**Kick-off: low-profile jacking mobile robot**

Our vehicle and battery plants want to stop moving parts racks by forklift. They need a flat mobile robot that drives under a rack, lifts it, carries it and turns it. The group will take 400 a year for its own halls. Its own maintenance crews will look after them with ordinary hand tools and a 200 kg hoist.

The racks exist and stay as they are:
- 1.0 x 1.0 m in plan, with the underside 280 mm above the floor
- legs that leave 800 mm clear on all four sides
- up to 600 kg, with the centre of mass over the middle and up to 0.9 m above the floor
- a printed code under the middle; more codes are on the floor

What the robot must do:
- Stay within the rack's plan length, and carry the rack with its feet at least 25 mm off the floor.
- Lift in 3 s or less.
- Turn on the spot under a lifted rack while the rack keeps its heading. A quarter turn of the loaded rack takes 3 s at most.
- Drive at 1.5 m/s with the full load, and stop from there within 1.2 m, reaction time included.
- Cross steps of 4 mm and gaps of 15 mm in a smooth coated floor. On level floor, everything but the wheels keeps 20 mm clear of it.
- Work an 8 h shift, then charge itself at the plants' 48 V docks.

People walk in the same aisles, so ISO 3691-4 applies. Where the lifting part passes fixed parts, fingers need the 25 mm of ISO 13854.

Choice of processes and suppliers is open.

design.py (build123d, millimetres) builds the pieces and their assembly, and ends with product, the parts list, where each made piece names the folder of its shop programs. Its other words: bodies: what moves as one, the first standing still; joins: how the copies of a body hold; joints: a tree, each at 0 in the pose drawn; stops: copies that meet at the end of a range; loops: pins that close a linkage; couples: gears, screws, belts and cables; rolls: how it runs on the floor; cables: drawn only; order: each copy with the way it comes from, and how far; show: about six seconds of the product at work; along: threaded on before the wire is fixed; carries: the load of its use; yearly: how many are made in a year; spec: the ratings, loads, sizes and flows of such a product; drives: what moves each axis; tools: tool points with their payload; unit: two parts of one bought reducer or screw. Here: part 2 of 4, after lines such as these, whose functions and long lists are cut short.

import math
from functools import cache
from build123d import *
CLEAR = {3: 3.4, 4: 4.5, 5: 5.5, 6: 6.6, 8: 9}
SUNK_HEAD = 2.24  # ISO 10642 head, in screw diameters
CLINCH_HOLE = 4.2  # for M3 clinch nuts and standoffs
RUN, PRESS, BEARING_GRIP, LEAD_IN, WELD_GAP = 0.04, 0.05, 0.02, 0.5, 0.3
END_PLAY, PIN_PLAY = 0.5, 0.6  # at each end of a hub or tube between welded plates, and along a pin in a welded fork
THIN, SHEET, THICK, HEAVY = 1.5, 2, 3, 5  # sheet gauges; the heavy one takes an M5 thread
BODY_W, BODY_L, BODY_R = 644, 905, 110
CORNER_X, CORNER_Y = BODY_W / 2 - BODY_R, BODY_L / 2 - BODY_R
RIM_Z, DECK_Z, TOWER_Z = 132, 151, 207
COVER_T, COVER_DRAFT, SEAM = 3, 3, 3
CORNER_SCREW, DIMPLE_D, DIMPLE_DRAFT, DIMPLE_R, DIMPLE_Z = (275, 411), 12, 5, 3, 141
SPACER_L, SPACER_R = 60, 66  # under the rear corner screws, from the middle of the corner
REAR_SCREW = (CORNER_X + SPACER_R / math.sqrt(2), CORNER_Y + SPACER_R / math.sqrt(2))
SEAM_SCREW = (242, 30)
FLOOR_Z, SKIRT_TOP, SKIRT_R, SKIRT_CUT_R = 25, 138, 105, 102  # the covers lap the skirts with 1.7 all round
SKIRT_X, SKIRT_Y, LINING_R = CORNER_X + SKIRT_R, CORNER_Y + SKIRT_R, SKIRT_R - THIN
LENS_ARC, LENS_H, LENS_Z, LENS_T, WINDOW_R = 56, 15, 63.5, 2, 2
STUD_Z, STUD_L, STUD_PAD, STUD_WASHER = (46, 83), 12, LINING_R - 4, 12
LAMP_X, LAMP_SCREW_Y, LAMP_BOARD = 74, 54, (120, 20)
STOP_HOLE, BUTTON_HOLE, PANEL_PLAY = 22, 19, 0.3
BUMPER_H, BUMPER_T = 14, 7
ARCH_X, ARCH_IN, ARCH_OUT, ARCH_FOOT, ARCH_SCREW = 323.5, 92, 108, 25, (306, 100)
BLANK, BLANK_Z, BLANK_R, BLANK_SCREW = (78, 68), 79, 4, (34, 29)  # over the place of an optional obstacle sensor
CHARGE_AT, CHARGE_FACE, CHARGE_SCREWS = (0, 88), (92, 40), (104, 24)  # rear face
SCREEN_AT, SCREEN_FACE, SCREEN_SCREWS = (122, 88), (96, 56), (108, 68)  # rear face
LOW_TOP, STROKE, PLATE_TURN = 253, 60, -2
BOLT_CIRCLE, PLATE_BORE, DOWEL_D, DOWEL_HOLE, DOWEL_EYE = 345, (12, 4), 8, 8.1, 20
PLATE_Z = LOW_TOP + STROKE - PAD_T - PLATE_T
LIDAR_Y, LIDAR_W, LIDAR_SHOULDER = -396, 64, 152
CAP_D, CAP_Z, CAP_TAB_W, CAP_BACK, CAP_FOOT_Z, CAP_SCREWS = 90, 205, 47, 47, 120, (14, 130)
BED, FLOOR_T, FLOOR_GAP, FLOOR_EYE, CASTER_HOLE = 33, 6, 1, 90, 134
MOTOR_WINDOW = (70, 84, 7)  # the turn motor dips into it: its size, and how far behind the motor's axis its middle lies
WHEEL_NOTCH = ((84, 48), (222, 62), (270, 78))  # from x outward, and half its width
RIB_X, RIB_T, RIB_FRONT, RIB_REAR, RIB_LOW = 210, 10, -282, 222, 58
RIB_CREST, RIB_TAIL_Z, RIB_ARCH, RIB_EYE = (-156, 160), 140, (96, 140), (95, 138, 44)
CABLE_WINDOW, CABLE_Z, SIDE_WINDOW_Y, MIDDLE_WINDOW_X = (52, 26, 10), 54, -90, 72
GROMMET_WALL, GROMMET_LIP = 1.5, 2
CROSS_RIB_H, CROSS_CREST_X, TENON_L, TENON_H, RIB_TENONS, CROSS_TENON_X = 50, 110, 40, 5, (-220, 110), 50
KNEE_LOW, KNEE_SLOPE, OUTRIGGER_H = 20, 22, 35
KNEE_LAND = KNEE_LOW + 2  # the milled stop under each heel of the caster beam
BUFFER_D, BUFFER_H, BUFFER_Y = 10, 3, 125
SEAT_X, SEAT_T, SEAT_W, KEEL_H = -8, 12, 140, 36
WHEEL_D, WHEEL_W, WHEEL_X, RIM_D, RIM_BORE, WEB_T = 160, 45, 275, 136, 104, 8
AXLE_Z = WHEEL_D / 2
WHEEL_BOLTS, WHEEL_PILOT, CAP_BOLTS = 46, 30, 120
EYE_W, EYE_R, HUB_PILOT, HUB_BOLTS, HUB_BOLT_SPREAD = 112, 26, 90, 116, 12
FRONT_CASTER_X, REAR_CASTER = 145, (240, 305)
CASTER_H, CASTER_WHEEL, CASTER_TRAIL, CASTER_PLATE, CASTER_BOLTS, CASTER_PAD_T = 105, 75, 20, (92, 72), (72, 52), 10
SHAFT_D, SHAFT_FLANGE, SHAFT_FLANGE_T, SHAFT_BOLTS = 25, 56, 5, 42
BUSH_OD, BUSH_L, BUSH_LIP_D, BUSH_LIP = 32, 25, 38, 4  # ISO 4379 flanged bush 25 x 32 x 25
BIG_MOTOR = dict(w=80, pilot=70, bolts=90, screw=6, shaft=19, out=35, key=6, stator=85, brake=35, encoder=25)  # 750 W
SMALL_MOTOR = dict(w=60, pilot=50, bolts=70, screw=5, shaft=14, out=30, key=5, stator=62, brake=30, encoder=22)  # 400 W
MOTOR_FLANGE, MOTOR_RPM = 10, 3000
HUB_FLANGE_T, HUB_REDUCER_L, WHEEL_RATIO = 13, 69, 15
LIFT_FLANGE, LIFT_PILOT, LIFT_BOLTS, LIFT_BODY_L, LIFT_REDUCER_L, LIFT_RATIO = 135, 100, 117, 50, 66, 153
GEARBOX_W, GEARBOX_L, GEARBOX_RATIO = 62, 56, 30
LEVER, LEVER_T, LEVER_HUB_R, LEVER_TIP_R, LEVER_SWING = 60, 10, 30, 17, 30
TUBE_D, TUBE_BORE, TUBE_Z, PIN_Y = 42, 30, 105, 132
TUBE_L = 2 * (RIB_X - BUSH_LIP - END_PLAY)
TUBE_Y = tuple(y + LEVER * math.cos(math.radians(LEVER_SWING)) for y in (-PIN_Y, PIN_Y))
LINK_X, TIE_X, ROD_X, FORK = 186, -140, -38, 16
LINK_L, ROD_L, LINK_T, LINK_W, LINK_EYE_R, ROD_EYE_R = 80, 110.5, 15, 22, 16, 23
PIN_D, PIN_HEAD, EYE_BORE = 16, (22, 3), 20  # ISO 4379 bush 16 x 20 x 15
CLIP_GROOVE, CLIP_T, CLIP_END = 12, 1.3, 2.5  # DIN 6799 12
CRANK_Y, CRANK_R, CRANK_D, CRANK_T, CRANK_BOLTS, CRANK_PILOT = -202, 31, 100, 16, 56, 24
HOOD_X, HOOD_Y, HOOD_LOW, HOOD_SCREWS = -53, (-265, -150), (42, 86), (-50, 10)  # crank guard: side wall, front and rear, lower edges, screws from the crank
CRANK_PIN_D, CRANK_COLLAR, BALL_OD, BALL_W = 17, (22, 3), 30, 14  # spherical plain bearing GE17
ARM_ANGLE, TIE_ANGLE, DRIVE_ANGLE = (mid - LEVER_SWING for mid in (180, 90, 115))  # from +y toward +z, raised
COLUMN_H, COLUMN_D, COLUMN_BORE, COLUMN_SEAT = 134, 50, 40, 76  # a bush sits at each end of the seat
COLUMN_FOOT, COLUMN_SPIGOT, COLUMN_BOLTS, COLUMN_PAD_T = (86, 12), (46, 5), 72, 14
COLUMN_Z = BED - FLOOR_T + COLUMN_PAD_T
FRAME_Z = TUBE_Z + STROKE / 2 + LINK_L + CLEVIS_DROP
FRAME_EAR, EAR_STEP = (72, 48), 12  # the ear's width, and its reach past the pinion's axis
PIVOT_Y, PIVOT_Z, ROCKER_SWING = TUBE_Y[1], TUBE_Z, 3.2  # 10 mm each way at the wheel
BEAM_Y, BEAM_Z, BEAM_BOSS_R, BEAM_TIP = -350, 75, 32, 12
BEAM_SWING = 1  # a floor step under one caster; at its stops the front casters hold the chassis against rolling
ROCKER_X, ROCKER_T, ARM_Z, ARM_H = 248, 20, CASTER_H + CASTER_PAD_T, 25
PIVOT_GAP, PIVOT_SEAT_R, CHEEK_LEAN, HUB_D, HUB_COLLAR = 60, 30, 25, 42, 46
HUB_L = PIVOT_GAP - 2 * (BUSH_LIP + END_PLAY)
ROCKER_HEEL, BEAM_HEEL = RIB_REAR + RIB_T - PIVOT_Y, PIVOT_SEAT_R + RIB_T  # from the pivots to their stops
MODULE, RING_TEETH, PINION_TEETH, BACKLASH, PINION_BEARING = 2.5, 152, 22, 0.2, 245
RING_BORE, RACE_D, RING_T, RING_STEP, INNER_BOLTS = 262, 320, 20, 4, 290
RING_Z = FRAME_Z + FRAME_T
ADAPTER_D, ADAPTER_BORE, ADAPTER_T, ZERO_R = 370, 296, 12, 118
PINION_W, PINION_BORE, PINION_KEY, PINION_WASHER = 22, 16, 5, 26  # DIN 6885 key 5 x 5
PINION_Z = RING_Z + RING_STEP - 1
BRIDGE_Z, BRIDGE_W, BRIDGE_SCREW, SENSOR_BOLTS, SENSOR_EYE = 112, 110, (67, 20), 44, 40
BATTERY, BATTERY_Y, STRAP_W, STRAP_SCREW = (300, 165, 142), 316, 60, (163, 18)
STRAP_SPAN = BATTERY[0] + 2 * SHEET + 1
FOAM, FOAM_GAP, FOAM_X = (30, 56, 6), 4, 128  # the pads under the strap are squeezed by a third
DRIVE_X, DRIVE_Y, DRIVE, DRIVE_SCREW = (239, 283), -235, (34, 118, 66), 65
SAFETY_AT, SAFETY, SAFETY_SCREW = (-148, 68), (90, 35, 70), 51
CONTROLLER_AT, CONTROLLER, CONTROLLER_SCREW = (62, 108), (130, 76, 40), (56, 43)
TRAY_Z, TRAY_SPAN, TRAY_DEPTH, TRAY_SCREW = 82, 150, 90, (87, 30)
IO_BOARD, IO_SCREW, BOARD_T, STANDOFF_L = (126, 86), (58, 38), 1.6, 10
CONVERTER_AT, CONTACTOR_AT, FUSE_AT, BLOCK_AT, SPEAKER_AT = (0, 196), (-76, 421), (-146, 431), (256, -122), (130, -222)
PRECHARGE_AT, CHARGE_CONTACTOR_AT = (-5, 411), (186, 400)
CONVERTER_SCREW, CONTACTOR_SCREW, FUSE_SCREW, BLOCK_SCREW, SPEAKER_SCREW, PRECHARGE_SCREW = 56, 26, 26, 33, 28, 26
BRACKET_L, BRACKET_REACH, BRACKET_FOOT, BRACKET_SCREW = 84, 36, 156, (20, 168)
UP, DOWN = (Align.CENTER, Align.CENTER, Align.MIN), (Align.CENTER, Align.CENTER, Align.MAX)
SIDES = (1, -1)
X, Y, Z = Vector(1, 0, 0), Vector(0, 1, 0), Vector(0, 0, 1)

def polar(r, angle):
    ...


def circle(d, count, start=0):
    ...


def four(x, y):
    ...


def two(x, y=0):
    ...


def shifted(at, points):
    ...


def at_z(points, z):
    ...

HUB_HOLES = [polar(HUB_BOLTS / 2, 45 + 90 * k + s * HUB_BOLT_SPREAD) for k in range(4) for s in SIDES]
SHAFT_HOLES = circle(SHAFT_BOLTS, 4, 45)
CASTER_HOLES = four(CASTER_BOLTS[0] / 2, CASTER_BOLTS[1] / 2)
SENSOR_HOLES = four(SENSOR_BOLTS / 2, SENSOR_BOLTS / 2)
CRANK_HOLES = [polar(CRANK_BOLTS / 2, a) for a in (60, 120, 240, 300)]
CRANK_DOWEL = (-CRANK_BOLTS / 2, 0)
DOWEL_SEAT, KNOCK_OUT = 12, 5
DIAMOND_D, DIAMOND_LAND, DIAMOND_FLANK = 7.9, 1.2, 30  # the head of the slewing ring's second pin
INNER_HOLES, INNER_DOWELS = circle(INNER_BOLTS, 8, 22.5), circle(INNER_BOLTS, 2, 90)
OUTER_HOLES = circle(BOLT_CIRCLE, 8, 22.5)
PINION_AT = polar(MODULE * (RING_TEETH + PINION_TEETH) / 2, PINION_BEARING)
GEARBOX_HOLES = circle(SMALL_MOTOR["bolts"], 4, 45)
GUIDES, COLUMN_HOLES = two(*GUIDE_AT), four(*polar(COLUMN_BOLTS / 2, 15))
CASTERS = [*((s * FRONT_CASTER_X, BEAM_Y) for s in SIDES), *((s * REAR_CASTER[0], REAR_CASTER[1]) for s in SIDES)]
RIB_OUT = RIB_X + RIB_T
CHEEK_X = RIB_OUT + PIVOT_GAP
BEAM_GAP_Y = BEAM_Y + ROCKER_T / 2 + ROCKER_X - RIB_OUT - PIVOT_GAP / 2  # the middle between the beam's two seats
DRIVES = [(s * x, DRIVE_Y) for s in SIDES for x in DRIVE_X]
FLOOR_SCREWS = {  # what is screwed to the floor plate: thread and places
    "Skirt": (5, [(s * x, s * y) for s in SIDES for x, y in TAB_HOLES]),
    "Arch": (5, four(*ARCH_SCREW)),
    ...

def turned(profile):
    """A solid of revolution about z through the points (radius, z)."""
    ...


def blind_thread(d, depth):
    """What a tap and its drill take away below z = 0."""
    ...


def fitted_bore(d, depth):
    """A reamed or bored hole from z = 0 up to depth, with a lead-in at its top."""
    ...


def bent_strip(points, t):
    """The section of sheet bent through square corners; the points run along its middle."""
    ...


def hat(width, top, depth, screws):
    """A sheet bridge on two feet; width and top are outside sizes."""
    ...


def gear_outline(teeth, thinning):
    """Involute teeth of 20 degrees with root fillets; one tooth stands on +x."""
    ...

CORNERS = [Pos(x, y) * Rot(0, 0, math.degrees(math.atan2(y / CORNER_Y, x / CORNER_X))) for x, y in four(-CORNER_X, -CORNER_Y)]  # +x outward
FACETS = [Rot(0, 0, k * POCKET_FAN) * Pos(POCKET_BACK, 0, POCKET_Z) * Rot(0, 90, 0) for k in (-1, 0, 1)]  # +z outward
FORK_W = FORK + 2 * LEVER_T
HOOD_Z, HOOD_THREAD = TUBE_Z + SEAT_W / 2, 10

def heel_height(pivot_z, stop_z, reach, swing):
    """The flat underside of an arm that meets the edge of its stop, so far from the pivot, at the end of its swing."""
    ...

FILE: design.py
def make_rocker():
    """Drawn in the robot's y and z: the eye round the reducer, the pivot with its two heels, and the arm over the caster."""
    heel, long = heel_height(PIVOT_Z, BED + OUTRIGGER_H, ROCKER_HEEL, ROCKER_SWING), ROCKER_HEEL + 5
    end, pad, top = REAR_CASTER[1] + 30, REAR_CASTER[1] - CASTER_PLATE[1] / 2 - 7, ARM_Z + ARM_H
    with BuildPart() as part:
        with BuildSketch() as side:
            Polygon((0, AXLE_Z), (EYE_W / 2 - 8, 48), (PIVOT_Y - long, heel), (PIVOT_Y + long, heel), (pad, ARM_Z), (end, ARM_Z), (end, top),
                    (PIVOT_Y - long, top), (EYE_W / 2, AXLE_Z + EYE_W / 2), (0, AXLE_Z + EYE_W / 2), align=None)
            fillet(side.vertices().filter_by(lambda v: v.Y > ARM_Z and v.X > 0), 15)
            with Locations((0, AXLE_Z)):
                RectangleRounded(EYE_W, EYE_W, EYE_R)
        extrude(amount=ROCKER_T)
        with Locations((0, AXLE_Z)):
            add(fitted_bore(HUB_PILOT, ROCKER_T), mode=Mode.SUBTRACT)
        with Locations((PIVOT_Y, PIVOT_Z)):
            Hole((HUB_D + WELD_GAP) / 2)
        with Locations(*shifted((0, AXLE_Z), HUB_HOLES)):
            Hole(8 / 2)
    return part.part


def beam_heel(x):
    """A point of the caster beam's heel, which rises outward by the swing and so lies flat on its knee's land at the stop."""
    level, rise = polar(1, BEAM_SWING)
    return x, BEAM_Z + (BED + KNEE_LAND - BEAM_Z + x * rise) / level


HEEL_END = beam_heel(BEAM_HEEL + 10)


def make_caster_beam():
    """Drawn in the robot's x and z; its tips taper, to swing clear of the deck."""
    end, pad = FRONT_CASTER_X + 30, FRONT_CASTER_X - CASTER_PLATE[0] / 2 - 7
    half = [HEEL_END, (pad, ARM_Z), (end, ARM_Z), (end, ARM_Z + BEAM_TIP), (pad - 14, ARM_Z + ARM_H), (35, BEAM_Z + 35)]
    with BuildPart() as part:
        with BuildSketch() as side:
            Polygon(beam_heel(0), *half, *[(-x, z) for x, z in half[::-1]], align=None)
            fillet(side.vertices().filter_by(lambda v: v.Y > ARM_Z), 8)
            with Locations((0, BEAM_Z)):
                Circle(BEAM_BOSS_R)
        extrude(amount=ROCKER_T)
        with Locations((0, BEAM_Z)):
            Hole((HUB_D + WELD_GAP) / 2)
    return part.part


HUB_SHOULDER = ROCKER_X - RIB_OUT - BUSH_LIP - END_PLAY


def hub_profile():
    r, collar = HUB_D / 2, HUB_COLLAR / 2
    return [(collar, 0), (collar, HUB_SHOULDER), (r, HUB_SHOULDER), (r, HUB_L - 1), (r - 1, HUB_L)]


def make_pivot_hub():
    bore = BUSH_OD / 2
    return turned([(bore, LEAD_IN), (bore + LEAD_IN, 0), *hub_profile(), (bore + LEAD_IN, HUB_L), (bore, HUB_L - LEAD_IN)])


def make_caster_pad():
    with BuildPart() as part:
        with BuildSketch():
            RectangleRounded(CASTER_PLATE[0] + 6, CASTER_PLATE[1] + 6, 10)
        extrude(amount=CASTER_PAD_T)
        with Locations(*CASTER_HOLES):
            Hole(8 / 2)
    return part.part


def pin_seat(drop, flank):
    """A plate of the chassis weldment round a pin, which is the z axis. Its foot faces -y, and the flank runs up its +x side."""
    with BuildPart() as part:
        with BuildSketch():
            Circle(PIVOT_SEAT_R)
            Polygon(*flank, *[(-x, y) for x, y in flank[::-1]], align=None)
            with Locations((0, -drop)):
                Rectangle(TENON_L, 2 * TENON_H)
        extrude(amount=RIB_T)
        add(fitted_bore(SHAFT_D, RIB_T), mode=Mode.SUBTRACT)
        with Locations(*SHAFT_HOLES):
            Hole(5 / 2)
    return part.part


def make_pivot_seat():
    drop = BEAM_Z - BED
    return pin_seat(drop, [(PIVOT_SEAT_R, -drop), (PIVOT_SEAT_R, 0)])


def make_cheek():
    """Holds a rocker's pin outside the rocker; the rear rib and an outrigger tie it to the side rib."""
    drop, (x, y) = PIVOT_Z - BED, polar(PIVOT_SEAT_R, CHEEK_LEAN)
    return pin_seat(drop, [(ROCKER_HEEL, -drop), (ROCKER_HEEL, y - (ROCKER_HEEL - x) * x / y), (x, y)])


# ---- Chassis weldment and brackets

CROSS_RIB_Y = (RIB_FRONT + RIB_T / 2, -(RIB_ARCH[0] + RIB_T) / 2, RIB_REAR + RIB_T / 2)
RIB_TOP = FRAME_Z - STROKE - BUFFER_H
RIB_BORES = [(y, TUBE_Z) for y in TUBE_Y]
SWITCH_HOLES = [(-PIN_Y, TUBE_Z + s * STROKE / 2) for s in SIDES]
BRACKET_HOLES = [(s * BRACKET_SCREW[0], BRACKET_SCREW[1]) for s in SIDES]
SPEAKER_HOLES = shifted(SPEAKER_AT, [(0, 0), *circle(34, 6)])


def make_floor_plate():
    r, slot = LINING_R - FLOOR_GAP, TENON_L + WELD_GAP
    with BuildPart() as part:
        with BuildSketch() as plan:
            RectangleRounded(2 * (CORNER_X + r), 2 * (CORNER_Y + r), r)
            for x, half in WHEEL_NOTCH:
                with Locations(*two(x + BODY_W / 2)):
                    Rectangle(BODY_W, 2 * half, mode=Mode.SUBTRACT)
            fillet(plan.vertices().filter_by(lambda v: abs(v.Y) < WHEEL_D), 5)
            Circle(FLOOR_EYE / 2, mode=Mode.SUBTRACT)
            with Locations(*CASTERS):
                Circle(CASTER_HOLE / 2, mode=Mode.SUBTRACT)
            with Locations(*SPEAKER_HOLES):
                Circle(4.5, mode=Mode.SUBTRACT)
            with Locations(*[(s * BATTERY[0] / 4, BATTERY_Y) for s in SIDES]):
                RectangleRounded(BATTERY[0] / 2 - 40, BATTERY[1] - 45, 20, mode=Mode.SUBTRACT)
            with Locations((PINION_AT[0], PINION_AT[1] + MOTOR_WINDOW[2])):
                RectangleRounded(*MOTOR_WINDOW[:2], 10, mode=Mode.SUBTRACT)
            with Locations(*GUIDES):
                Circle((COLUMN_FOOT[0] + WELD_GAP) / 2, mode=Mode.SUBTRACT)
            with Locations(*[(s * (RIB_X + RIB_T / 2), y) for s in SIDES for y in RIB_TENONS], *[(s * (CHEEK_X + RIB_T / 2), PIVOT_Y) for s in SIDES]):
                Rectangle(RIB_T + WELD_GAP, slot, mode=Mode.SUBTRACT)
            with Locations(*[(s * CROSS_TENON_X, y) for s in SIDES for y in CROSS_RIB_Y], *shifted((0, BEAM_GAP_Y), two(0, (PIVOT_GAP + RIB_T) / 2))):
                Rectangle(slot, RIB_T + WELD_GAP, mode=Mode.SUBTRACT)
            with Locations((SEAT_X + SEAT_T / 2, CRANK_Y)):
                Rectangle(SEAT_T + WELD_GAP, slot, mode=Mode.SUBTRACT)
        extrude(amount=FLOOR_T)
        for d, points in FLOOR_SCREWS.values():
            with Locations(*points):
                Hole(d / 2)
    return part.part


def make_side_rib():
    """Drawn in the robot's y and z. It bridges the wheel motor, carries both cross tubes, and bears the lowered frame's buffers."""
    with BuildPart() as part:
        with BuildSketch() as side:
            Polygon((RIB_FRONT, BED), (RIB_REAR, BED), (RIB_REAR, RIB_TAIL_Z), (RIB_CREST[1], RIB_TOP), (RIB_CREST[0], RIB_TOP),
                    (RIB_CREST[0], RIB_LOW), (RIB_FRONT, RIB_LOW), align=None)
            fillet(side.vertices().filter_by(lambda v: v.Y > RIB_LOW - 1 and v.X > RIB_FRONT), 10)
            RectangleRounded(RIB_ARCH[0], 2 * RIB_ARCH[1], 12, mode=Mode.SUBTRACT)
            with Locations(RIB_EYE[:2]):
                Circle(RIB_EYE[2] / 2, mode=Mode.SUBTRACT)
            with Locations((SIDE_WINDOW_Y, CABLE_Z)):
                RectangleRounded(*CABLE_WINDOW, mode=Mode.SUBTRACT)
            with Locations(*[(y, BED) for y in RIB_TENONS]):
                Rectangle(TENON_L, 2 * TENON_H)
        extrude(amount=RIB_T)
        with Locations(*RIB_BORES):
            add(fitted_bore(SHAFT_D, RIB_T), mode=Mode.SUBTRACT)
        with Locations(*shifted(RIB_BORES[0], SHAFT_HOLES), *BRACKET_HOLES):
            Hole(5 / 2)
        with Locations(*SWITCH_HOLES):
            Hole(12 / 2)
    return part.part


INNER_RIB = [(RIB_X, BED), (RIB_X, RIB_LOW), (CROSS_CREST_X, BED + CROSS_RIB_H)]


def cross_rib(half, windows=()):
    """Drawn in the robot's x and z."""
    with BuildPart() as part:
        with BuildSketch():
            Polygon(*half, *[(-x, z) for x, z in half[::-1]], align=None)
            with Locations(*[(s * CROSS_TENON_X, BED) for s in SIDES]):
                Rectangle(TENON_L, 2 * TENON_H)
            for x in windows:
                with Locations((x, CABLE_Z)):
                    RectangleRounded(*CABLE_WINDOW, mode=Mode.SUBTRACT)
        extrude(amount=RIB_T)
    return part.part


def make_cross_rib():
    return cross_rib(INNER_RIB)


def make_middle_rib():
    return cross_rib(INNER_RIB, [s * MIDDLE_WINDOW_X for s in SIDES])


def make_rear_rib():
    """Runs from cheek to cheek in one piece, behind the side ribs; its ends are the rockers' rear stops."""
    stop = BED + OUTRIGGER_H
    return cross_rib([(CHEEK_X, BED), (CHEEK_X, stop), (ROCKER_X - 8, stop), (RIB_OUT, BED + CROSS_RIB_H)])


def make_outrigger():
    """Ties a cheek's front end to the side rib, and is the rocker's front stop."""
    with BuildPart() as part:
        Box(PIVOT_GAP, OUTRIGGER_H, RIB_T, align=(Align.CENTER, Align.MIN, Align.MIN))
    return part.part


def make_knee():
    """Carries both seats of the caster beam, which takes 4 kN when a loaded robot brakes; its raised land stops the beam's swing."""
    seat, toe = BEAM_GAP_Y + PIVOT_GAP / 2 - RIB_FRONT, BEAM_GAP_Y - PIVOT_GAP / 2 - RIB_T - RIB_FRONT
    with BuildPart() as part:
        with BuildSketch() as side:
            Polygon((0, 0), (0, CROSS_RIB_H), (seat, CROSS_RIB_H), (seat - KNEE_SLOPE, KNEE_LOW), (toe, KNEE_LOW), (toe, 0), align=None)
            fillet(side.vertices().sort_by_distance((seat - KNEE_SLOPE, KNEE_LOW, 0))[0], 8)
            with Locations((BEAM_Y - RIB_FRONT, 0)):
                Rectangle(ROCKER_T, KNEE_LAND, align=(Align.CENTER, Align.MIN))
        extrude(amount=RIB_T)
    return part.part


def make_column_pad():
    """Welded into the floor plate; both pads are then faced and bored in one set-up, which aligns the guides."""
    with BuildPart() as part:
        Cylinder(COLUMN_FOOT[0] / 2, COLUMN_PAD_T, align=UP)
        add(fitted_bore(COLUMN_SPIGOT[0], COLUMN_PAD_T), mode=Mode.SUBTRACT)
        with Locations(*COLUMN_HOLES):
            Hole(6 / 2)
    return part.part


def make_lift_seat():
    """The lift reducer's axis is z, and its foot faces -y; a keel takes the crank's thrust back to the middle cross rib."""
    drop = TUBE_Z - BED
    with BuildPart() as part:
        with BuildSketch() as side:
            RectangleRounded(SEAT_W, SEAT_W, 10)
            Rectangle(SEAT_W, drop, align=(Align.CENTER, Align.MAX))
            with Locations((0, -drop)):
                Rectangle(CROSS_RIB_Y[1] - RIB_T / 2 - CRANK_Y, KEEL_H, align=Align.MIN)
            fillet(side.vertices().sort_by_distance((SEAT_W / 2, KEEL_H - drop, 0))[0], 20)
            with Locations((0, -drop)):
                Rectangle(TENON_L, 2 * TENON_H)
        extrude(amount=SEAT_T)
        add(fitted_bore(LIFT_PILOT, SEAT_T), mode=Mode.SUBTRACT)
        with Locations(*circle(LIFT_BOLTS, 6)):
            Hole(CLEAR[8] / 2)
        with Locations(*[Pos(y, SEAT_W / 2, SEAT_T / 2) * Rot(-90, 0, 0) for y in HOOD_SCREWS]):
            add(blind_thread(5, HOOD_THREAD), mode=Mode.SUBTRACT)
    return part.part


def make_cover_bracket():
    """Its leg lies on x = 0, and its flange carries both covers at their seam."""
    z = TOWER_Z - COVER_T - HEAVY / 2
    with BuildPart() as part:
        extrude(Plane.XZ * bent_strip([(HEAVY / 2, BRACKET_FOOT), (HEAVY / 2, z), (BRACKET_REACH, z)], HEAVY), BRACKET_L / 2, both=True)
        with Locations(*[(SEAM_SCREW[0] - RIB_OUT, s * SEAM_SCREW[1], z) for s in SIDES]):
            Hole(5 / 2)
        with Locations(*[Pos(0, y, high) * Rot(0, 90, 0) for y, high in BRACKET_HOLES]):
            Hole(CLEAR[5] / 2)
    return part.part

def make_sensor_bridge():
    with BuildPart() as part:
        add(hat(BRIDGE_W, BRIDGE_Z - BED, LIDAR_W, BRIDGE_SCREW))
        Hole(SENSOR_EYE / 2)
        with Locations(*SENSOR_HOLES):
            Hole(CLEAR[4] / 2)
    return part.part


def make_battery_strap():
    return hat(STRAP_SPAN, BATTERY[2], STRAP_W, STRAP_SCREW)


def make_board_tray():
    with BuildPart() as part:
        add(hat(TRAY_SPAN, TRAY_Z - BED, TRAY_DEPTH, TRAY_SCREW))
        with Locations(*four(*IO_SCREW)):
            Hole(CLINCH_HOLE / 2)
    return part.part


def bare_board(size, holes):
    with BuildPart() as part:
        with BuildSketch():
            RectangleRounded(*size, 2)
        extrude(amount=BOARD_T)
        with Locations(*holes):
            Hole(3.2 / 2)
    return part.part


def make_io_board():
    return bare_board(IO_BOARD, four(*IO_SCREW))


def make_light_board():
    return bare_board(LAMP_BOARD, two(LAMP_SCREW_Y))


# ---- Standard parts

@cache
def make_screw(name):
    """A socket screw by its standard's name: cap, button or countersunk head."""
    standard, size = name.split(" M")
    d, length = map(float, size.split("x"))
    r, shank = d / 2, [(0, -length), (d / 2 - 0.5, -length), (d / 2, 0.5 - length)]
    cap = {3: 5.5, 4: 7, 5: 8.5, 6: 10, 8: 13}[d] / 2
    dome = {3: 5.7, 4: 7.6, 5: 9.5, 6: 10.5, 8: 14}[d] / 2
    head = {"ISO4762": [(r, 0), (cap, 0), (cap, 0.9 * d), (cap - 0.1 * d, d), (0, d)],
            "ISO7380": [(r, 0), (dome, 0), (dome, 0.08 * d), (0.8 * dome, 0.35 * d), (0.42 * dome, 0.55 * d), (0, 0.55 * d)],
            "ISO10642": [(r, r - SUNK_HEAD * r), (SUNK_HEAD * r, 0), (0, 0)]}[standard]
    with BuildPart() as screw:
        add(turned(shank + head))
        with BuildSketch(Plane.XY.offset(head[-1][1])):
            RegularPolygon((0.4 if standard == "ISO4762" else 0.31) * d, 6, major_radius=False)
        extrude(amount=-0.4 * d, mode=Mode.SUBTRACT)
    return screw.part


def make_tapping_screw():
    return turned([(0, -9.5), (0.3, -9.5), (1.45, -7.2), (1.45, 0), (2.75, 0), (2.75, 1.4), (1.8, 2.4), (0, 2.4)])


def make_nut(d, flats, high):
    with BuildPart() as nut:
        with BuildSketch():
            RegularPolygon(flats / 2, 6, major_radius=False)
            Circle(d / 2, mode=Mode.SUBTRACT)
        extrude(amount=high)
    return nut.part


def sleeve(bore, d, low, high):
    return turned([(bore / 2, low), (d / 2, low), (d / 2, high), (bore / 2, high)])


def make_lock_nut():
    """M4, on a captive washer."""
    with BuildPart() as nut:
        with Locations((0, 0, 1)):
            add(make_nut(4, 7, 3.2))
            add(turned([(2, 3.2), (3.3, 3.2), (3.3, 4.5), (2.8, 5), (2, 5)]))
        add(sleeve(4, STUD_WASHER, 0, 1))
    return nut.part


def make_clinch_nut():
    return turned([(1.5, -0.9), (CLINCH_HOLE / 2, -0.9), (CLINCH_HOLE / 2, 0), (3.15, 0), (3.15, 1.5), (1.5, 1.5)])


def make_flanged_screw():
    with BuildPart() as screw:
        add(make_screw("ISO7380 M5x8"))
        Cylinder(11.8 / 2, 0.7, align=UP)
    return screw.part


def make_buffer():
    return turned([(0, 0), (BUFFER_D / 2, 0), (0.42 * BUFFER_D, -BUFFER_H), (0, -BUFFER_H)])


def make_grommet():
    """Lines a cable window; the rib lies between z = 0 and its thickness."""
    w, h, r = CABLE_WINDOW
    with BuildPart() as grommet:
        for grow, low, high, mode in ((GROMMET_LIP, -GROMMET_WALL, 0, Mode.ADD), (0, 0, RIB_T, Mode.ADD), (GROMMET_LIP, RIB_T, RIB_T + GROMMET_WALL, Mode.ADD),
                                      (-GROMMET_WALL, -GROMMET_WALL, RIB_T + GROMMET_WALL, Mode.SUBTRACT)):
            with BuildSketch(Plane.XY.offset(low)):
                RectangleRounded(w + 2 * grow, h + 2 * grow, r + grow)
            extrude(amount=high - low, mode=mode)
    return grommet.part


def make_battery_pad():
    with BuildPart() as pad:
        Box(*FOAM, align=DOWN)
    return pad.part


def make_dowel():
    r = DOWEL_D / 2
    return turned([(0, 0), (r - 0.8, 0), (r, 0.8), (r, 19.2), (r - 0.8, 20), (0, 20)])


def make_diamond_pin():
    """Its head bears on two lands along x, and leaves the hole free along y."""
    slope = math.tan(math.radians(DIAMOND_FLANK))
    tip = (math.sqrt(DIAMOND_D ** 2 - DIAMOND_LAND ** 2) + DIAMOND_LAND / slope) / 2
    with BuildSketch() as head:
        Polygon((tip, 0), (0, tip * slope), (-tip, 0), (0, -tip * slope))
        Circle(DIAMOND_D / 2, mode=Mode.INTERSECT)
    with BuildPart() as pin:
        add(make_dowel())
        with BuildSketch(Plane.XY.offset(DOWEL_SEAT)):
            Circle(DOWEL_D)
            add(head.sketch, mode=Mode.SUBTRACT)
        extrude(amount=RING_T, mode=Mode.SUBTRACT)
    return pin.part


def make_clip():
    with BuildPart() as clip:
        add(sleeve(CLIP_GROOVE, 23, 0, CLIP_T))
        with Locations((0, 0, CLIP_T / 2)):
            Box(12, 0.84 * CLIP_GROOVE, CLIP_T, align=(Align.MIN, Align.CENTER, Align.CENTER), mode=Mode.SUBTRACT)
    return clip.part


def make_flanged_bush():  # bushes are sold with their oversize, and drawn as pressed in
    bore, r, lip = SHAFT_D / 2 + 0.02, BUSH_OD / 2, BUSH_LIP_D / 2
    return turned([(bore, BUSH_LIP - BUSH_L), (r, BUSH_LIP - BUSH_L), (r, 0), (lip, 0), (lip, BUSH_LIP), (bore, BUSH_LIP)])


def make_eye_bush():
    return sleeve(PIN_D + 0.04, EYE_BORE, 0, LINK_T)


def make_spherical_bearing(inner):
    with BuildPart() as ring:
        if inner:
            Sphere(12.5)
            Cylinder(BALL_OD / 2, BALL_W, mode=Mode.INTERSECT)
            Hole(CRANK_PIN_D / 2)
        else:
            Cylinder(BALL_OD / 2, 10)
            Sphere(12.53, mode=Mode.SUBTRACT)
    return ring.part


def make_weld_stud():
    """Its flange has melted onto the inside of a skirt's corner."""
    with BuildPart() as stud:
        add(turned([(0, 1), (2.75, 1), (2.75, -0.8), (2, -0.8), (2, -STUD_L), (0, -STUD_L)]))
        with Locations((0, 0, -LINING_R)):
            Cylinder(LINING_R, 20, rotation=(0, 90, 0), mode=Mode.INTERSECT)
    return stud.part


def make_spacer():
    with BuildPart() as spacer:
        with BuildSketch():
            RegularPolygon(5, 6, major_radius=False)
        extrude(amount=SPACER_L)
        Cylinder(2.5, 5, align=DOWN)
        with Locations((0, 0, SPACER_L)):
            Hole(2.5, 10)
    return spacer.part


# ---- Drives: bought servo motors and reducers

PLUG_L, BRAKE_DISC = 20, 0.7  # the disc's diameter, as a share of the motor's width


def motor_length(m):
    return m["stator"] + m["brake"] + m["encoder"]


def motor_section(m):
    """The square body, relieved at its corners for the flange screws."""
    at = m["bolts"] / 2 / math.sqrt(2) + m["screw"]
    with BuildSketch() as section:
        Rectangle(m["w"], m["w"])
        with Locations(*four(at, at)):
            RectangleRounded(4 * m["screw"], 4 * m["screw"], m["screw"], mode=Mode.SUBTRACT)
    return section.sketch


def motor_plugs(m):
    """The middles of the power plug and the encoder plug, on the motor's +y face."""
    y = m["w"] / 2 + 7
    return [(0, y, 14 - m["stator"] - m["brake"]), (0, y, m["encoder"] / 2 - motor_length(m))]


def motor_plug(at):
    with BuildPart() as plug:
        with Locations(at):
            Box(PLUG_L, 14, 16)
        fillet(plug.edges().filter_by(Axis.X).group_by(Axis.Y)[-1], 3)
    return plug.part


def make_stator(m):
    """Housing and windings; its face is z = 0 and the shaft points to +z."""
    with BuildPart() as part:
        with BuildSketch():
            RectangleRounded(m["w"], m["w"], 6)
            with Locations(*circle(m["bolts"], 4, 45)):
                Circle(CLEAR[m["screw"]] / 2, mode=Mode.SUBTRACT)
        extrude(amount=-MOTOR_FLANGE)
        extrude(Plane.XY.offset(-MOTOR_FLANGE) * motor_section(m), MOTOR_FLANGE - m["stator"])
        Cylinder(m["pilot"] / 2 - 0.02, 3, align=UP)
        Hole((m["shaft"] + RUN) / 2)
        with Locations((0, 0, -14)):
            Cylinder(m["w"] / 4 + 1, m["stator"] - 26, align=DOWN, mode=Mode.SUBTRACT)
    return part.part


def make_brake(m):
    with BuildPart() as part:
        extrude(Plane.XY.offset(-m["stator"]) * motor_section(m), -m["brake"])
        Hole(m["shaft"] / 2 + 1, motor_length(m))
        with Locations((0, 0, -m["stator"] - 8)):
            Cylinder(BRAKE_DISC * m["w"] / 2 + 1, 4.6, mode=Mode.SUBTRACT)
        add(motor_plug(motor_plugs(m)[0]))
    return part.part


def make_encoder(m):
    top = -m["stator"] - m["brake"]
    with BuildPart() as part:
        extrude(Plane.XY.offset(top) * motor_section(m), -m["encoder"])
        with Locations((0, 0, top)):
            Cylinder(20, m["encoder"] - 6, align=DOWN, mode=Mode.SUBTRACT)
        add(motor_plug(motor_plugs(m)[1]))
    return part.part


def shaft_key(d, key, low, high, play=0):
    with BuildPart() as part:
        with Locations((0, 0, low)):
            Box(d / 2 + 0.4 * key + play, key + play / 10, high - low, align=(Align.MIN, Align.CENTER, Align.MIN))
    return part.part


def make_rotor(m):
    """The keyed shaft with its magnets, brake disc and encoder disc."""
    r, core, back, tail = m["shaft"] / 2, m["w"] / 4, 12.1 - m["stator"], -m["stator"] - m["brake"] - 10
    rim = BRAKE_DISC * m["w"] / 2
    disc = [(r, -m["stator"] - 6), (rim, -m["stator"] - 6), (rim, -m["stator"] - 10), (r, -m["stator"] - 10)]
    with BuildPart() as part:
        add(turned([(0, m["out"]), (r, m["out"]), (r, -14.1), (core, -14.1), (core, back), (r, back), *disc, (r, tail), (17, tail), (17, tail - 2), (0, tail - 2)]))
        add(shaft_key(m["shaft"], m["key"], 6, m["out"] - 2))
    return part.part


def make_reducer_input(m):
    """The keyed input sleeve with the first stage's sun or eccentric."""
    r = m["shaft"] / 2 + 6
    with BuildPart() as part:
        add(turned([(m["shaft"] / 2, 4), (r, 4), (r, 14), (r + 3, 14), (r + 3, 22), (r, 22), (r, 40.9), (0, 40.9), (0, m["out"] + 1), (m["shaft"] / 2, m["out"] + 1)]))
        add(shaft_key(m["shaft"], m["key"], 4, m["out"], 0.3), mode=Mode.SUBTRACT)
    return part.part


def reducer_room(m, carrier, neck, length):
    """What a reducer's housing leaves free for the motor's pilot, the input and the output; z = 0 is the motor's face."""
    r, pilot = m["shaft"] / 2 + 6.03, m["pilot"] / 2
    return turned([(0, 0), (pilot, 0), (pilot, 3.5), (r, 3.5), (r, 13.9), (r + 3.5, 13.9), (r + 3.5, 22.1), (r, 22.1), (r, 40.9),
                   (carrier + 0.03, 40.9), (carrier + 0.03, 52.1), (neck + 0.03, 52.1), (neck + 0.03, length), (0, length)])


def make_hub_reducer():
    with BuildPart() as part:
        with BuildSketch():
            RectangleRounded(EYE_W, EYE_W, EYE_R)
            with Locations(*HUB_HOLES):
                Circle(CLEAR[8] / 2, mode=Mode.SUBTRACT)
        extrude(amount=HUB_FLANGE_T)
        Cylinder(HUB_PILOT / 2 - 0.02, HUB_REDUCER_L - 7, align=UP)
        chamfer(part.edges().sort_by(Axis.Z)[-1], 1)
        add(reducer_room(BIG_MOTOR, 38, 33, HUB_REDUCER_L), mode=Mode.SUBTRACT)
        with Locations(*circle(BIG_MOTOR["bolts"], 4, 45)):
            Cylinder(3, 12, align=UP, mode=Mode.SUBTRACT)
    return part.part


def output_flange(carrier, neck, length, pilot):
    return turned([(0, 41), (carrier, 41), (carrier, 52), (neck, 52), (neck, length), (pilot / 2 - 0.02, length), (pilot / 2 - 0.02, length + 5), (pilot / 2 - 1, length + 6), (0, length + 6)])


def make_hub_output():
    with BuildPart() as part:
        add(output_flange(38, 33, HUB_REDUCER_L, WHEEL_PILOT))
        with Locations(*at_z(circle(WHEEL_BOLTS, 6), HUB_REDUCER_L)):
            Hole(3, 15)
    return part.part


def make_lift_reducer():
    flange, pilot, face = LIFT_FLANGE / 2, LIFT_PILOT / 2 - 0.02, LIFT_BODY_L
    with BuildPart() as part:
        add(turned([(0, 0), (54, 0), (55, 1), (55, face - 15), (flange, face - 15), (flange, face), (pilot, face), (pilot, face + SEAT_T - 1), (pilot - 1, face + SEAT_T), (0, face + SEAT_T)]))
        add(reducer_room(BIG_MOTOR, 44, 38, LIFT_REDUCER_L), mode=Mode.SUBTRACT)
        with Locations(*at_z(circle(LIFT_BOLTS, 6), face)):
            Hole(4, 15)
        with Locations(*circle(BIG_MOTOR["bolts"], 4, 45)):
            Cylinder(3, 12, align=UP, mode=Mode.SUBTRACT)
    return part.part


def make_lift_output():
    with BuildPart() as part:
        add(output_flange(44, 38, LIFT_REDUCER_L, CRANK_PILOT))
        with Locations(*at_z(CRANK_HOLES, LIFT_REDUCER_L)):
            Hole(4, 16)
        with Locations((*CRANK_DOWEL, LIFT_REDUCER_L)):
            Hole((DOWEL_D + RUN) / 2, 10)  # ordered as E7: the crank's ISO 2338 m6 dowel slips in, with no force on the output bearing
    return part.part


def make_turn_gearbox():
    with BuildPart() as part:
        Box(GEARBOX_W, GEARBOX_W, GEARBOX_L, align=UP)
        chamfer(part.edges().filter_by(Axis.Z), 5)
        Cylinder(SMALL_MOTOR["pilot"] / 2 - 0.02, GEARBOX_L + 5, align=UP)
        add(reducer_room(SMALL_MOTOR, 22, 12.5, GEARBOX_L + 5), mode=Mode.SUBTRACT)
        with Locations(*GEARBOX_HOLES):
            Cylinder(2.5, 12, align=UP, mode=Mode.SUBTRACT)
        with Locations(*at_z(GEARBOX_HOLES, GEARBOX_L)):
            Hole(3, 12)
    return part.part


GEARBOX_Z = FRAME_Z + EAR_STEP - GEARBOX_L
TURN_SHOULDER = PINION_Z - GEARBOX_Z
TURN_TIP = TURN_SHOULDER + PINION_W - 0.5


def make_turn_output():
    r = PINION_BORE / 2 - 0.01
    with BuildPart() as part:
        add(turned([(0, 41), (22, 41), (22, 52), (12.5, 52), (12.5, TURN_SHOULDER), (r, TURN_SHOULDER), (r, TURN_TIP - 0.5), (r - 0.5, TURN_TIP), (0, TURN_TIP)]))
        add(shaft_key(PINION_BORE, PINION_KEY - 0.02, TURN_SHOULDER + 1, TURN_TIP - 2))
        with Locations((0, 0, TURN_TIP)):
            Hole(2.5, 12)
    return part.part


def make_inner_ring():
    """The slewing bearing's fixed ring."""
    with BuildPart() as part:
        add(sleeve(RING_BORE, RACE_D - 2, 0, RING_T))
        with Locations((0, 0, (RING_T + RING_STEP) / 2)):
            Torus(RACE_D / 2, 5.5)
        with Locations(*at_z(INNER_HOLES, RING_T)):
            CounterBoreHole(CLEAR[8] / 2, 7, 8.5)
        with Locations(*INNER_DOWELS):
            Hole((DOWEL_D + RUN) / 2)
    return part.part


def make_gear_ring():
    with BuildPart() as part:
        extrude(gear_outline(RING_TEETH, BACKLASH), RING_T)
        Hole(RACE_D / 2 + 1)
        with Locations((0, 0, (RING_T - RING_STEP) / 2)):
            Torus(RACE_D / 2, 5.55, mode=Mode.SUBTRACT)
        with Locations(*OUTER_HOLES):
            Hole(8 / 2)
    return part.part


# ---- Wheels and casters, bought

CASTER_PLATE_T, CASTER_RACE, CASTER_CROWN = 8, CASTER_H - 14, CASTER_WHEEL + 3
WEB_Z = ROCKER_X - HUB_FLANGE_T + HUB_REDUCER_L - WHEEL_X


def make_wheel_hub():
    r, bore, pilot = RIM_D / 2, RIM_BORE / 2, WHEEL_PILOT / 2
    with BuildPart() as part:
        add(turned([(bore + 8, 0), (r, 0), (r, WHEEL_W), (bore, WHEEL_W), (bore, WEB_Z + WEB_T), (pilot, WEB_Z + WEB_T), (pilot, WEB_Z), (bore + 8, WEB_Z)]))
        with Locations(*circle(WHEEL_BOLTS, 6)):
            Hole(CLEAR[6] / 2)
        with Locations(*at_z(circle(CAP_BOLTS, 3, 90), WHEEL_W)):
            Hole(2, 10)
    return part.part


def make_tyre():
    with BuildPart() as part:
        add(sleeve(RIM_D, WHEEL_D, 0, WHEEL_W))
        fillet(part.edges().filter_by(GeomType.CIRCLE).filter_by(lambda e: e.radius > RIM_D / 2 + 1), 4)
    return part.part


def make_caster_plate():
    """Stands on the floor at z = 0, like the fork."""
    with BuildPart() as part:
        with BuildSketch(Plane.XY.offset(CASTER_H)):
            RectangleRounded(*CASTER_PLATE, 8)
            with Locations(*CASTER_HOLES):
                Circle(CLEAR[8] / 2, mode=Mode.SUBTRACT)
        extrude(amount=-CASTER_PLATE_T)
        add(turned(shifted((0, CASTER_RACE), [(0, -9), (16, -9), (16, -6), (9, -6), (9, 0), (33, 0), (33, 6), (0, 6)])))
    return part.part


def make_caster_fork():
    with BuildPart() as part:
        add(turned([(0, CASTER_CROWN), (35, CASTER_CROWN), *shifted((0, CASTER_RACE), [(35, -0.1), (9.03, -0.1), (9.03, -5.9), (16.5, -5.9), (16.5, -9.5), (0, -9.5)])]))
        with BuildSketch(Plane.YZ):
            with Locations((CASTER_TRAIL, CASTER_WHEEL / 2)):
                Circle(15)
            Polygon((-26, CASTER_CROWN), *shifted((CASTER_TRAIL, CASTER_WHEEL / 2), [(-10, -10), (14, 4)]), (30, CASTER_CROWN), align=None)
            with Locations((CASTER_TRAIL, CASTER_WHEEL / 2)):
                Circle(6.03, mode=Mode.SUBTRACT)
        extrude(amount=5, both=True)
    return part.part


def make_caster_wheels():
    r = CASTER_WHEEL / 2
    half = [(6, 5.2), (12, 5.2), (12, 6), (r - 2, 6), (r, 8), (r, 22), (r - 2, 24), (r - 8, 24), (r - 9, 21), (0, 21)]
    return turned([(x, -z) for x, z in half[::-1]] + half)


# ---- Electric units, bought. Their sockets: the place where the lead leaves, its direction, and the socket's diameter

SOCKET_L = 8
SOCKETS = {
    "Battery": [*(((x, s * (BATTERY[1] / 2 + 8), z), s * Y, d) for x, z, s, d in ((-134, 70, 1, 16), (135, 122, -1, 16), (-100, 122, -1, 11), (20, 122, -1, 11), (-20, 122, 1, 8))),
                ((BATTERY[0] / 2 + 8, 56, 122), X, 16)],
    "Servo drive": [((0, y, DRIVE[2] + 8), Z, d) for y, d in ((-44, 16), (-16, 16), (12, 12), (32, 10), (48, 10))],
    "Controller": [((x, s * (CONTROLLER[1] / 2 + 8), 24), s * Y, 11) for s in SIDES for x in (-40, -20, 0, 20, 40)],
    "Safety controller": [((x, 0, SAFETY[2] + 8), Z, 12) for x in (-28, 0, 28)],
    "Precharge relay": [((x, 0, 30), Z, 7) for x in (-12, 0, 12)],
    "Converter": [((s * 58, 14, 16), s * X, 10) for s in SIDES],
    "Contactor": [((-10, 1, 62), Z, 10), ((10, 1, 62), Z, 10), ((0, -12, 62), Z, 6)],
    "Fuse holder": [((s * 12, 0, 36), Z, 12) for s in SIDES],
    "Power block": [((x, s * 9, 38), Z, 12) for s in SIDES for x in (-18, 0, 18)],
    "Speaker": [((0, 36, 12), Y, 7)],
    "Camera": [((36, 0, 12), X, 10)],
    "Lidar": [((s * (LIDAR_W / 2 + 8), 0, 14), s * X, 11) for s in SIDES],
    "Charge socket": [((x, CHARGE_FACE[1] / 2 + 8, -22), Y, d) for x, d in ((0, 12), (-25, 7))],
    "Screen": [((-38, 0, -24), -Z, 9)],
}


def with_sockets(body, name):
    with BuildPart() as part:
        add(body)
        for at, way, d in SOCKETS[name]:
            with Locations(Plane(at, z_dir=way)):
                Cylinder(d / 2, SOCKET_L + 2, align=DOWN)
    return part.part


def footed_box(name, size, foot, holes, r=3):
    """A cased unit on a 3 mm base plate with screw holes."""
    with BuildPart() as part:
        Box(*size, align=UP)
        fillet(part.edges().filter_by(Axis.Z), r)
        with BuildSketch():
            RectangleRounded(*foot, r)
            with Locations(*holes):
                Circle(CLEAR[4] / 2, mode=Mode.SUBTRACT)
        extrude(amount=3)
    return with_sockets(part.part, name)


def make_servo_drive():
    """Its fins stand upright on its +x side."""
    with BuildPart() as part:
        add(footed_box("Servo drive", DRIVE, (DRIVE[0], 2 * DRIVE_SCREW + 10), two(0, DRIVE_SCREW)))
        with Locations((DRIVE[0] / 2, 0, 3)):
            with GridLocations(0, 9, 1, 12):
                Box(14, 6, DRIVE[2], align=UP, mode=Mode.SUBTRACT)
    return part.part


def make_controller():
    return footed_box("Controller", CONTROLLER, (CONTROLLER[0], 2 * CONTROLLER_SCREW[1] + 10), four(*CONTROLLER_SCREW))


def make_safety_controller():
    return footed_box("Safety controller", SAFETY, (2 * SAFETY_SCREW + 10, SAFETY[1]), two(SAFETY_SCREW))


def make_precharge_relay():
    return footed_box("Precharge relay", (40, 20, 22), (2 * PRECHARGE_SCREW + 10, 20), two(PRECHARGE_SCREW))


def make_converter():
    return footed_box("Converter", (100, 48, 26), (2 * CONVERTER_SCREW + 10, 48), two(CONVERTER_SCREW))


def make_contactor():
    return footed_box("Contactor", (38, 38, 54), (2 * CONTACTOR_SCREW + 10, 38), two(CONTACTOR_SCREW), 12)


def make_fuse_holder():
    return footed_box("Fuse holder", (42, 20, 28), (2 * FUSE_SCREW + 10, 20), two(FUSE_SCREW))


def make_power_block():
    return footed_box("Power block", (56, 38, 30), (2 * BLOCK_SCREW + 10, 38), two(BLOCK_SCREW))


def make_speaker():
    with BuildPart() as part:
        with BuildSketch():
            RectangleRounded(2 * SPEAKER_SCREW + 10, 2 * SPEAKER_SCREW + 10, 5)
            with Locations(*four(SPEAKER_SCREW, SPEAKER_SCREW)):
                Circle(CLEAR[4] / 2, mode=Mode.SUBTRACT)
        extrude(amount=3)
        Cylinder(28, 22, align=UP)
        Cone(25, 8, 9, align=UP, mode=Mode.SUBTRACT)
    return with_sockets(part.part, "Speaker")


def make_battery():
    with BuildPart() as part:
        Box(*BATTERY, align=UP)
        fillet(part.edges().filter_by(Axis.Z), 8)
        with Locations((0, 0, BATTERY[2])):
            Box(BATTERY[0], STRAP_W + 1, SHEET + FOAM_GAP, align=DOWN, mode=Mode.SUBTRACT)
        with Locations(*[(0, s * 57, BATTERY[2]) for s in SIDES]):
            Box(110, 24, 30, mode=Mode.SUBTRACT)
    return with_sockets(part.part, "Battery")


def make_camera():
    """Looks along +z, with a ring of lamps round its lens."""
    with BuildPart() as part:
        with BuildSketch():
            RectangleRounded(56, 56, 6)
            with Locations(*SENSOR_HOLES):
                Circle(2, mode=Mode.SUBTRACT)
        extrude(amount=24)
        add(turned([(0, 24), (18, 24), (18, 32), (15, 32), (15, 30), (8, 30), (7, 28), (0, 29)]))
    return with_sockets(part.part, "Camera")


def make_lidar():
    shoulder = LIDAR_SHOULDER - BRIDGE_Z
    with BuildPart() as part:
        with BuildSketch():
            RectangleRounded(LIDAR_W + 4, LIDAR_W + 4, 12)
        extrude(amount=shoulder - 7)
        with BuildSketch():
            RectangleRounded(LIDAR_W - 3, LIDAR_W - 3, 10)
        extrude(amount=shoulder)
        fillet(part.edges().group_by(Axis.Z)[-1], 2)
        with Locations((0, 0, CAP_FOOT_Z - BRIDGE_Z)):
            Box(44, CAP_BACK - THICK, 22, align=(Align.CENTER, Align.MIN, Align.MIN))
        with Locations(*SENSOR_HOLES):
            Cylinder(2, 9, align=UP, mode=Mode.SUBTRACT)
        with Locations(*[Pos(s * CAP_SCREWS[0], CAP_BACK - THICK, CAP_SCREWS[1] - BRIDGE_Z) * Rot(-90, 0, 0) for s in SIDES]):
            Hole(2, 9)
    return with_sockets(part.part, "Lidar")


def make_lidar_window():
    high = CAP_Z - THICK - 2 - LIDAR_SHOULDER
    return turned([(0, 0), (23.5, 0), (24, 12), (28, high - 5), (28, high - 1), (27, high), (0, high)])


SWITCH_L = 42


def make_proximity_switch():
    """M12 x 1; its face is z = 0 and the lead leaves along -z."""
    return turned([(0, 0), (6, 0), (6, -36), (4.5, -36), (4.5, -SWITCH_L), (0, -SWITCH_L)])


BUTTON_L = 24


def make_panel_part(d, face):
    """A threaded panel part; z = 0 is the panel's face."""
    return turned([(0, -BUTTON_L), (d / 2 - 2, -BUTTON_L), (d / 2 - 2, -12), (d / 2, -12), (d / 2, 0), *face])


PUSH_FACE = [(11, 0), (11, 1.2), (9.5, 2.4), (7.5, 2.4), (7.5, 1.6), (7, 1.6), (7, 2.4), (0, 2.8)]
STOP_FACE = [(13.5, 0), (13.5, 3), (8, 4), (8, 9), (14, 9), (14, 15), (11, 17), (0, 18)]
PLUG_FACE = [(11, 0), (11, 1), (10, 1.8), (0, 1.8)]
SOCKET_FACE = [(13, 0), (13, 3), (12, 4), (0, 4)]


def make_selector():
    with BuildPart() as part:
        add(make_panel_part(BUTTON_HOLE, PUSH_FACE))
        Box(19, 5, 11, align=UP)
        fillet(part.edges().group_by(Axis.Z)[-1], 1.5)
    return part.part


def panel_unit(name, face, screws, deep, recess):
    """A unit behind the rear skirt, whose face comes through a window; z = 0 is the skirt's inside."""
    with BuildPart() as part:
        with BuildSketch():
            RectangleRounded(screws[0] + 10, max(screws[1] + 10, face[1] + 6), 4)
        extrude(amount=-8)
        with BuildSketch(Plane.XY.offset(THIN + 1)):
            RectangleRounded(*face, WINDOW_R)
        extrude(amount=-deep - THIN - 1)
        with BuildSketch(Plane.XY.offset(THIN + 1)):
            RectangleRounded(face[0] - 6, face[1] - 6, 2)
        extrude(amount=-recess, mode=Mode.SUBTRACT)
        with Locations(*four(screws[0] / 2, screws[1] / 2)):
            Hole(2, 8)
    return with_sockets(part.part, name)


def make_charge_socket():
    with BuildPart() as part:
        add(panel_unit("Charge socket", CHARGE_FACE, CHARGE_SCREWS, 28, 16))
        with Locations(*at_z(two(16), -14)):
            Cylinder(5, 12, align=UP)
        with Locations(*at_z(two(0, 8), -14)):
            Cylinder(1.5, 8, align=UP)  # the pilot pins make last and break first
        with Locations(*at_z(two(32), -14)):
            Cone(3.5, 2, 14, align=UP)
    return part.part


def make_screen():
    return panel_unit("Screen", SCREEN_FACE, SCREEN_SCREWS, 16, 1)


def make_antenna():
    return turned([(0, -5), (2.5, -5), (2.5, 0), (9, 0), (9, 12), (6, 16), (5, 50), (3, 53), (0, 53)])


def make_safety_edge():
    """A self-adhesive switching strip round one end of the robot."""
    with BuildPart() as part:
        with BuildSketch(Plane.XY.offset(FLOOR_Z)):
            RectangleRounded(2 * (SKIRT_X + BUMPER_T), 2 * (SKIRT_Y + BUMPER_T), SKIRT_R + BUMPER_T)
            RectangleRounded(2 * SKIRT_X, 2 * SKIRT_Y, SKIRT_R, mode=Mode.SUBTRACT)
        extrude(amount=BUMPER_H)
        fillet([e for f in part.faces().filter_by(Plane.XY) for e in f.outer_wire().edges()], BUMPER_T - 1)
        split(bisect_by=Plane.XZ.offset(ARCH_OUT + 1))
    return part.part


# ---- Where everything stands

def across(x, y, z, s=1, turn=0):
    """A place whose z axis points along s * x, turned by an angle from +y toward +z."""
    return Pos(x, y, z) * Rot(turn, 0, 0) * Plane((0, 0, 0), x_dir=Y, z_dir=s * X).location


def along(x, y, z, s=1):
    """A place whose z axis points along s * y, with its y axis up."""
    return Plane((x, y, z), x_dir=-s * X, z_dir=s * Y).location


def on(places, points, z=0, flip=False):
    """The points of a pattern on each of the places, at a height; flip turns them over."""
    return [place * Pos(x, y, z) * Rot(180 * flip, 0, 0) for place in places for x, y in points]


def moved(places, z=0, flip=False):
    return on(places, [(0, 0)], z, flip)


def on_floor(what, z):
    return on([Pos(0, 0, BED)], FLOOR_SCREWS[what][1], z)


def tip(y, angle):
    """The pin of a lever on the cross tube at y."""
    return shifted((y, TUBE_Z), [polar(LEVER, angle)])[0]


def crank_angle(drive_angle):
    """The crank's angle, from +y toward +z, at which the connecting rod reaches the drive lever."""
    y, z = tip(TUBE_Y[0] - CRANK_Y, drive_angle)
    reach = math.hypot(y, z - TUBE_Z)
    return math.degrees(math.atan2(z - TUBE_Z, y) + math.acos((CRANK_R ** 2 + reach ** 2 - ROD_L ** 2) / (2 * CRANK_R * reach)))


def forks(y, forks):
    """Both levers of each fork (x, angle) on the cross tube at y, from -x to +x."""
    return [across(x + offset, y, TUBE_Z, 1, angle) for x, angle in forks for offset in (-FORK_W / 2, FORK / 2)]


def heading(a, b):
    return math.degrees(math.atan2(b[1] - a[1], b[0] - a[0]))


ENDS = [Location(), Rot(0, 0, 180)]
UPRIGHT = lambda s: 90 - 90 * s  # the turn that keeps a place's y axis up on the side s

# Chassis
side_ribs = [across(x, 0, 0) for x in (RIB_X, -RIB_OUT)]
front_rib, middle_rib, rear_rib = (along(0, y - RIB_T / 2, 0) for y in CROSS_RIB_Y)
grommets = [*on(side_ribs[1:], [(SIDE_WINDOW_Y, CABLE_Z)]), *on([middle_rib], [(s * MIDDLE_WINDOW_X, CABLE_Z) for s in SIDES])]

# Suspension and wheel drives; the left side comes first
rockers = [across(x, 0, 0) for x in (ROCKER_X, -ROCKER_X - ROCKER_T)]
beam = along(0, BEAM_Y - ROCKER_T / 2, 0)

hubs = [*(across(s * (ROCKER_X - HUB_SHOULDER), PIVOT_Y, PIVOT_Z, s) for s in SIDES), along(0, BEAM_GAP_Y + HUB_L / 2, BEAM_Z, -1)]
cheeks = [across(s * CHEEK_X, PIVOT_Y, PIVOT_Z, s, UPRIGHT(s)) for s in SIDES]
pivot_seats = [along(0, BEAM_GAP_Y - s * PIVOT_GAP / 2, BEAM_Z, -s) for s in SIDES]
rocker_pins, pivot_pins = moved(cheeks, RIB_T), moved(pivot_seats[:1], RIB_T)
casters = [Pos(x, y) for x, y in CASTERS]
wheel_drives = [across(s * (ROCKER_X - HUB_FLANGE_T), 0, AXLE_Z, s, UPRIGHT(s)) for s in SIDES]
wheels = [across(s * WHEEL_X, 0, AXLE_Z, s, UPRIGHT(s)) for s in SIDES]

# Lift. The crank swings through 150 degrees; its dead centres lie 1 mm beyond the ends of the stroke, so an overrun only squeezes the buffers
CRANK_ANGLE = crank_angle(DRIVE_ANGLE)
CRANK_PIN = shifted((CRANK_Y, TUBE_Z), [polar(CRANK_R, CRANK_ANGLE)])[0]
DRIVE_PIN, TIE_PINS = tip(TUBE_Y[0], DRIVE_ANGLE), [tip(y, TIE_ANGLE) for y in TUBE_Y]
ARM_PINS = [(s * LINK_X, *tip(y, ARM_ANGLE)) for y in TUBE_Y for s in SIDES]
TOP_PINS = [(x, y, z + LINK_L) for x, y, z in ARM_PINS]
PINS = [*ARM_PINS, *TOP_PINS, *((TIE_X, *p) for p in TIE_PINS), (ROD_X, *DRIVE_PIN)]
tubes = [across(0, y, TUBE_Z) for y in TUBE_Y]
stubs = [across(s * RIB_OUT, TUBE_Y[0], TUBE_Z, s) for s in SIDES]
columns = [Pos(x, y, COLUMN_Z) for x, y in GUIDES]
levers = [*forks(TUBE_Y[0], [(-LINK_X, ARM_ANGLE), (TIE_X, TIE_ANGLE), (ROD_X, DRIVE_ANGLE), (LINK_X, ARM_ANGLE)]),
          *forks(TUBE_Y[1], [(-LINK_X, ARM_ANGLE), (TIE_X, TIE_ANGLE), (LINK_X, ARM_ANGLE)])]
flanged_bushes = [*(p for hub in hubs for p in (*moved([hub], 0, True), *moved([hub], HUB_L))), *(across(s * TUBE_L / 2, y, TUBE_Z, s) for y in TUBE_Y for s in SIDES),
                  *(p for column in columns for p in (*moved([column], COLUMN_H), *moved([column], COLUMN_H - COLUMN_SEAT, True)))]
pin_ways = [int(math.copysign(1, x)) for x, _, _ in PINS]
pins = [across(x - s * FORK_W / 2, y, z, s, 270) for (x, y, z), s in zip(PINS, pin_ways)]
lift_drive = across(SEAT_X + SEAT_T + LIFT_BODY_L, CRANK_Y, TUBE_Z, -1, 180)
lift_output = across(SEAT_X + SEAT_T + LIFT_BODY_L, CRANK_Y, TUBE_Z, -1, CRANK_ANGLE)
crank = lift_output * Pos(0, 0, LIFT_REDUCER_L)
crank_pin = crank * Pos(CRANK_R, 0, CRANK_T)
ball = across(ROD_X, *CRANK_PIN)
clevises = [across(x - s * FORK_W / 2, y, z, s, UPRIGHT(s)) for (x, y, z), s in zip(TOP_PINS, (-1, -1, 1, 1))]
frame = Pos(0, 0, FRAME_Z)

# Turntable
table = Rot(0, 0, PLATE_TURN)
PINION_TURN = PINION_BEARING + 180 - (0.5 - (PINION_BEARING - PLATE_TURN) * RING_TEETH / 360) * 360 / PINION_TEETH
turn_drive = Pos(*PINION_AT, GEARBOX_Z)
pinion = Pos(*PINION_AT, PINION_Z) * Rot(0, 0, PINION_TURN)
adapter = table * Pos(0, 0, PLATE_Z - ADAPTER_T)
plate = table * Pos(0, 0, PLATE_Z)
big_motors = [*wheel_drives, lift_drive]

# Sensors, panels and corners
bridges = [Pos(0, y, BED) for y in (0, LIDAR_Y)]
cameras = [Pos(0, 0, BRIDGE_Z + 24) * Rot(180, 0, 0), Pos(0, 0, RING_Z)]
lidar = Pos(0, LIDAR_Y, BRIDGE_Z)
switches = [*(across(-RIB_X, y, z) for y, z in SWITCH_HOLES), Pos(0, ZERO_R, PLATE_Z - ADAPTER_T - 8)]
switch_nuts = [*(across(-RIB_OUT, y, z, -1) for y, z in SWITCH_HOLES), Pos(0, ZERO_R, RING_Z)]
charge_socket, screen = (along(x, SKIRT_Y - THIN, z) for x, z in (CHARGE_AT, SCREEN_AT))
sensor_blank = along(0, -SKIRT_Y, BLANK_Z, -1)
drives = [Pos(x, y, BED) * Rot(0, 0, turn) for (x, y), turn in zip(DRIVES, (180, 0, 0, 180))]  # each pair stands back to back, with its fins in the open
battery, converter, contactor, charge_contactor, precharge, fuse, safety, speaker = (
    Pos(*at, BED) for at in ((0, BATTERY_Y), CONVERTER_AT, CONTACTOR_AT, CHARGE_CONTACTOR_AT, PRECHARGE_AT, FUSE_AT, SAFETY_AT, SPEAKER_AT))
block = Pos(*BLOCK_AT, BED) * Rot(0, 0, 90)
tray = Pos(*CONTROLLER_AT, BED)
io_board = Pos(*CONTROLLER_AT, TRAY_Z - SHEET + STANDOFF_L)
light_boards = [corner * Plane((LAMP_X - BOARD_T, 0, LENS_Z), x_dir=Y, z_dir=X).location for corner in CORNERS]
studs = [corner * Pos(LINING_R, 0, z) * Rot(0, 90, 0) for corner in CORNERS for z in STUD_Z]
facet = lambda corner, k: CORNERS[corner] * FACETS[k]
stop_buttons, service_sockets = [facet(0, 1), facet(2, 1)], [facet(1, 1), facet(3, 1)]
push_buttons, selectors = [facet(0, 2), facet(1, 2), facet(2, 2), facet(3, 0)], [facet(1, 0)]
blanks, release_button, power_switch = [facet(0, 0)], facet(2, 0), facet(3, 2)
antennas = [Pos(s * CORNER_SCREW[0], CORNER_SCREW[1], SKIRT_TOP) for s in SIDES]
spacers = [Pos(s * REAR_SCREW[0], REAR_SCREW[1], SKIRT_TOP) for s in SIDES]
HERE = [Location()]
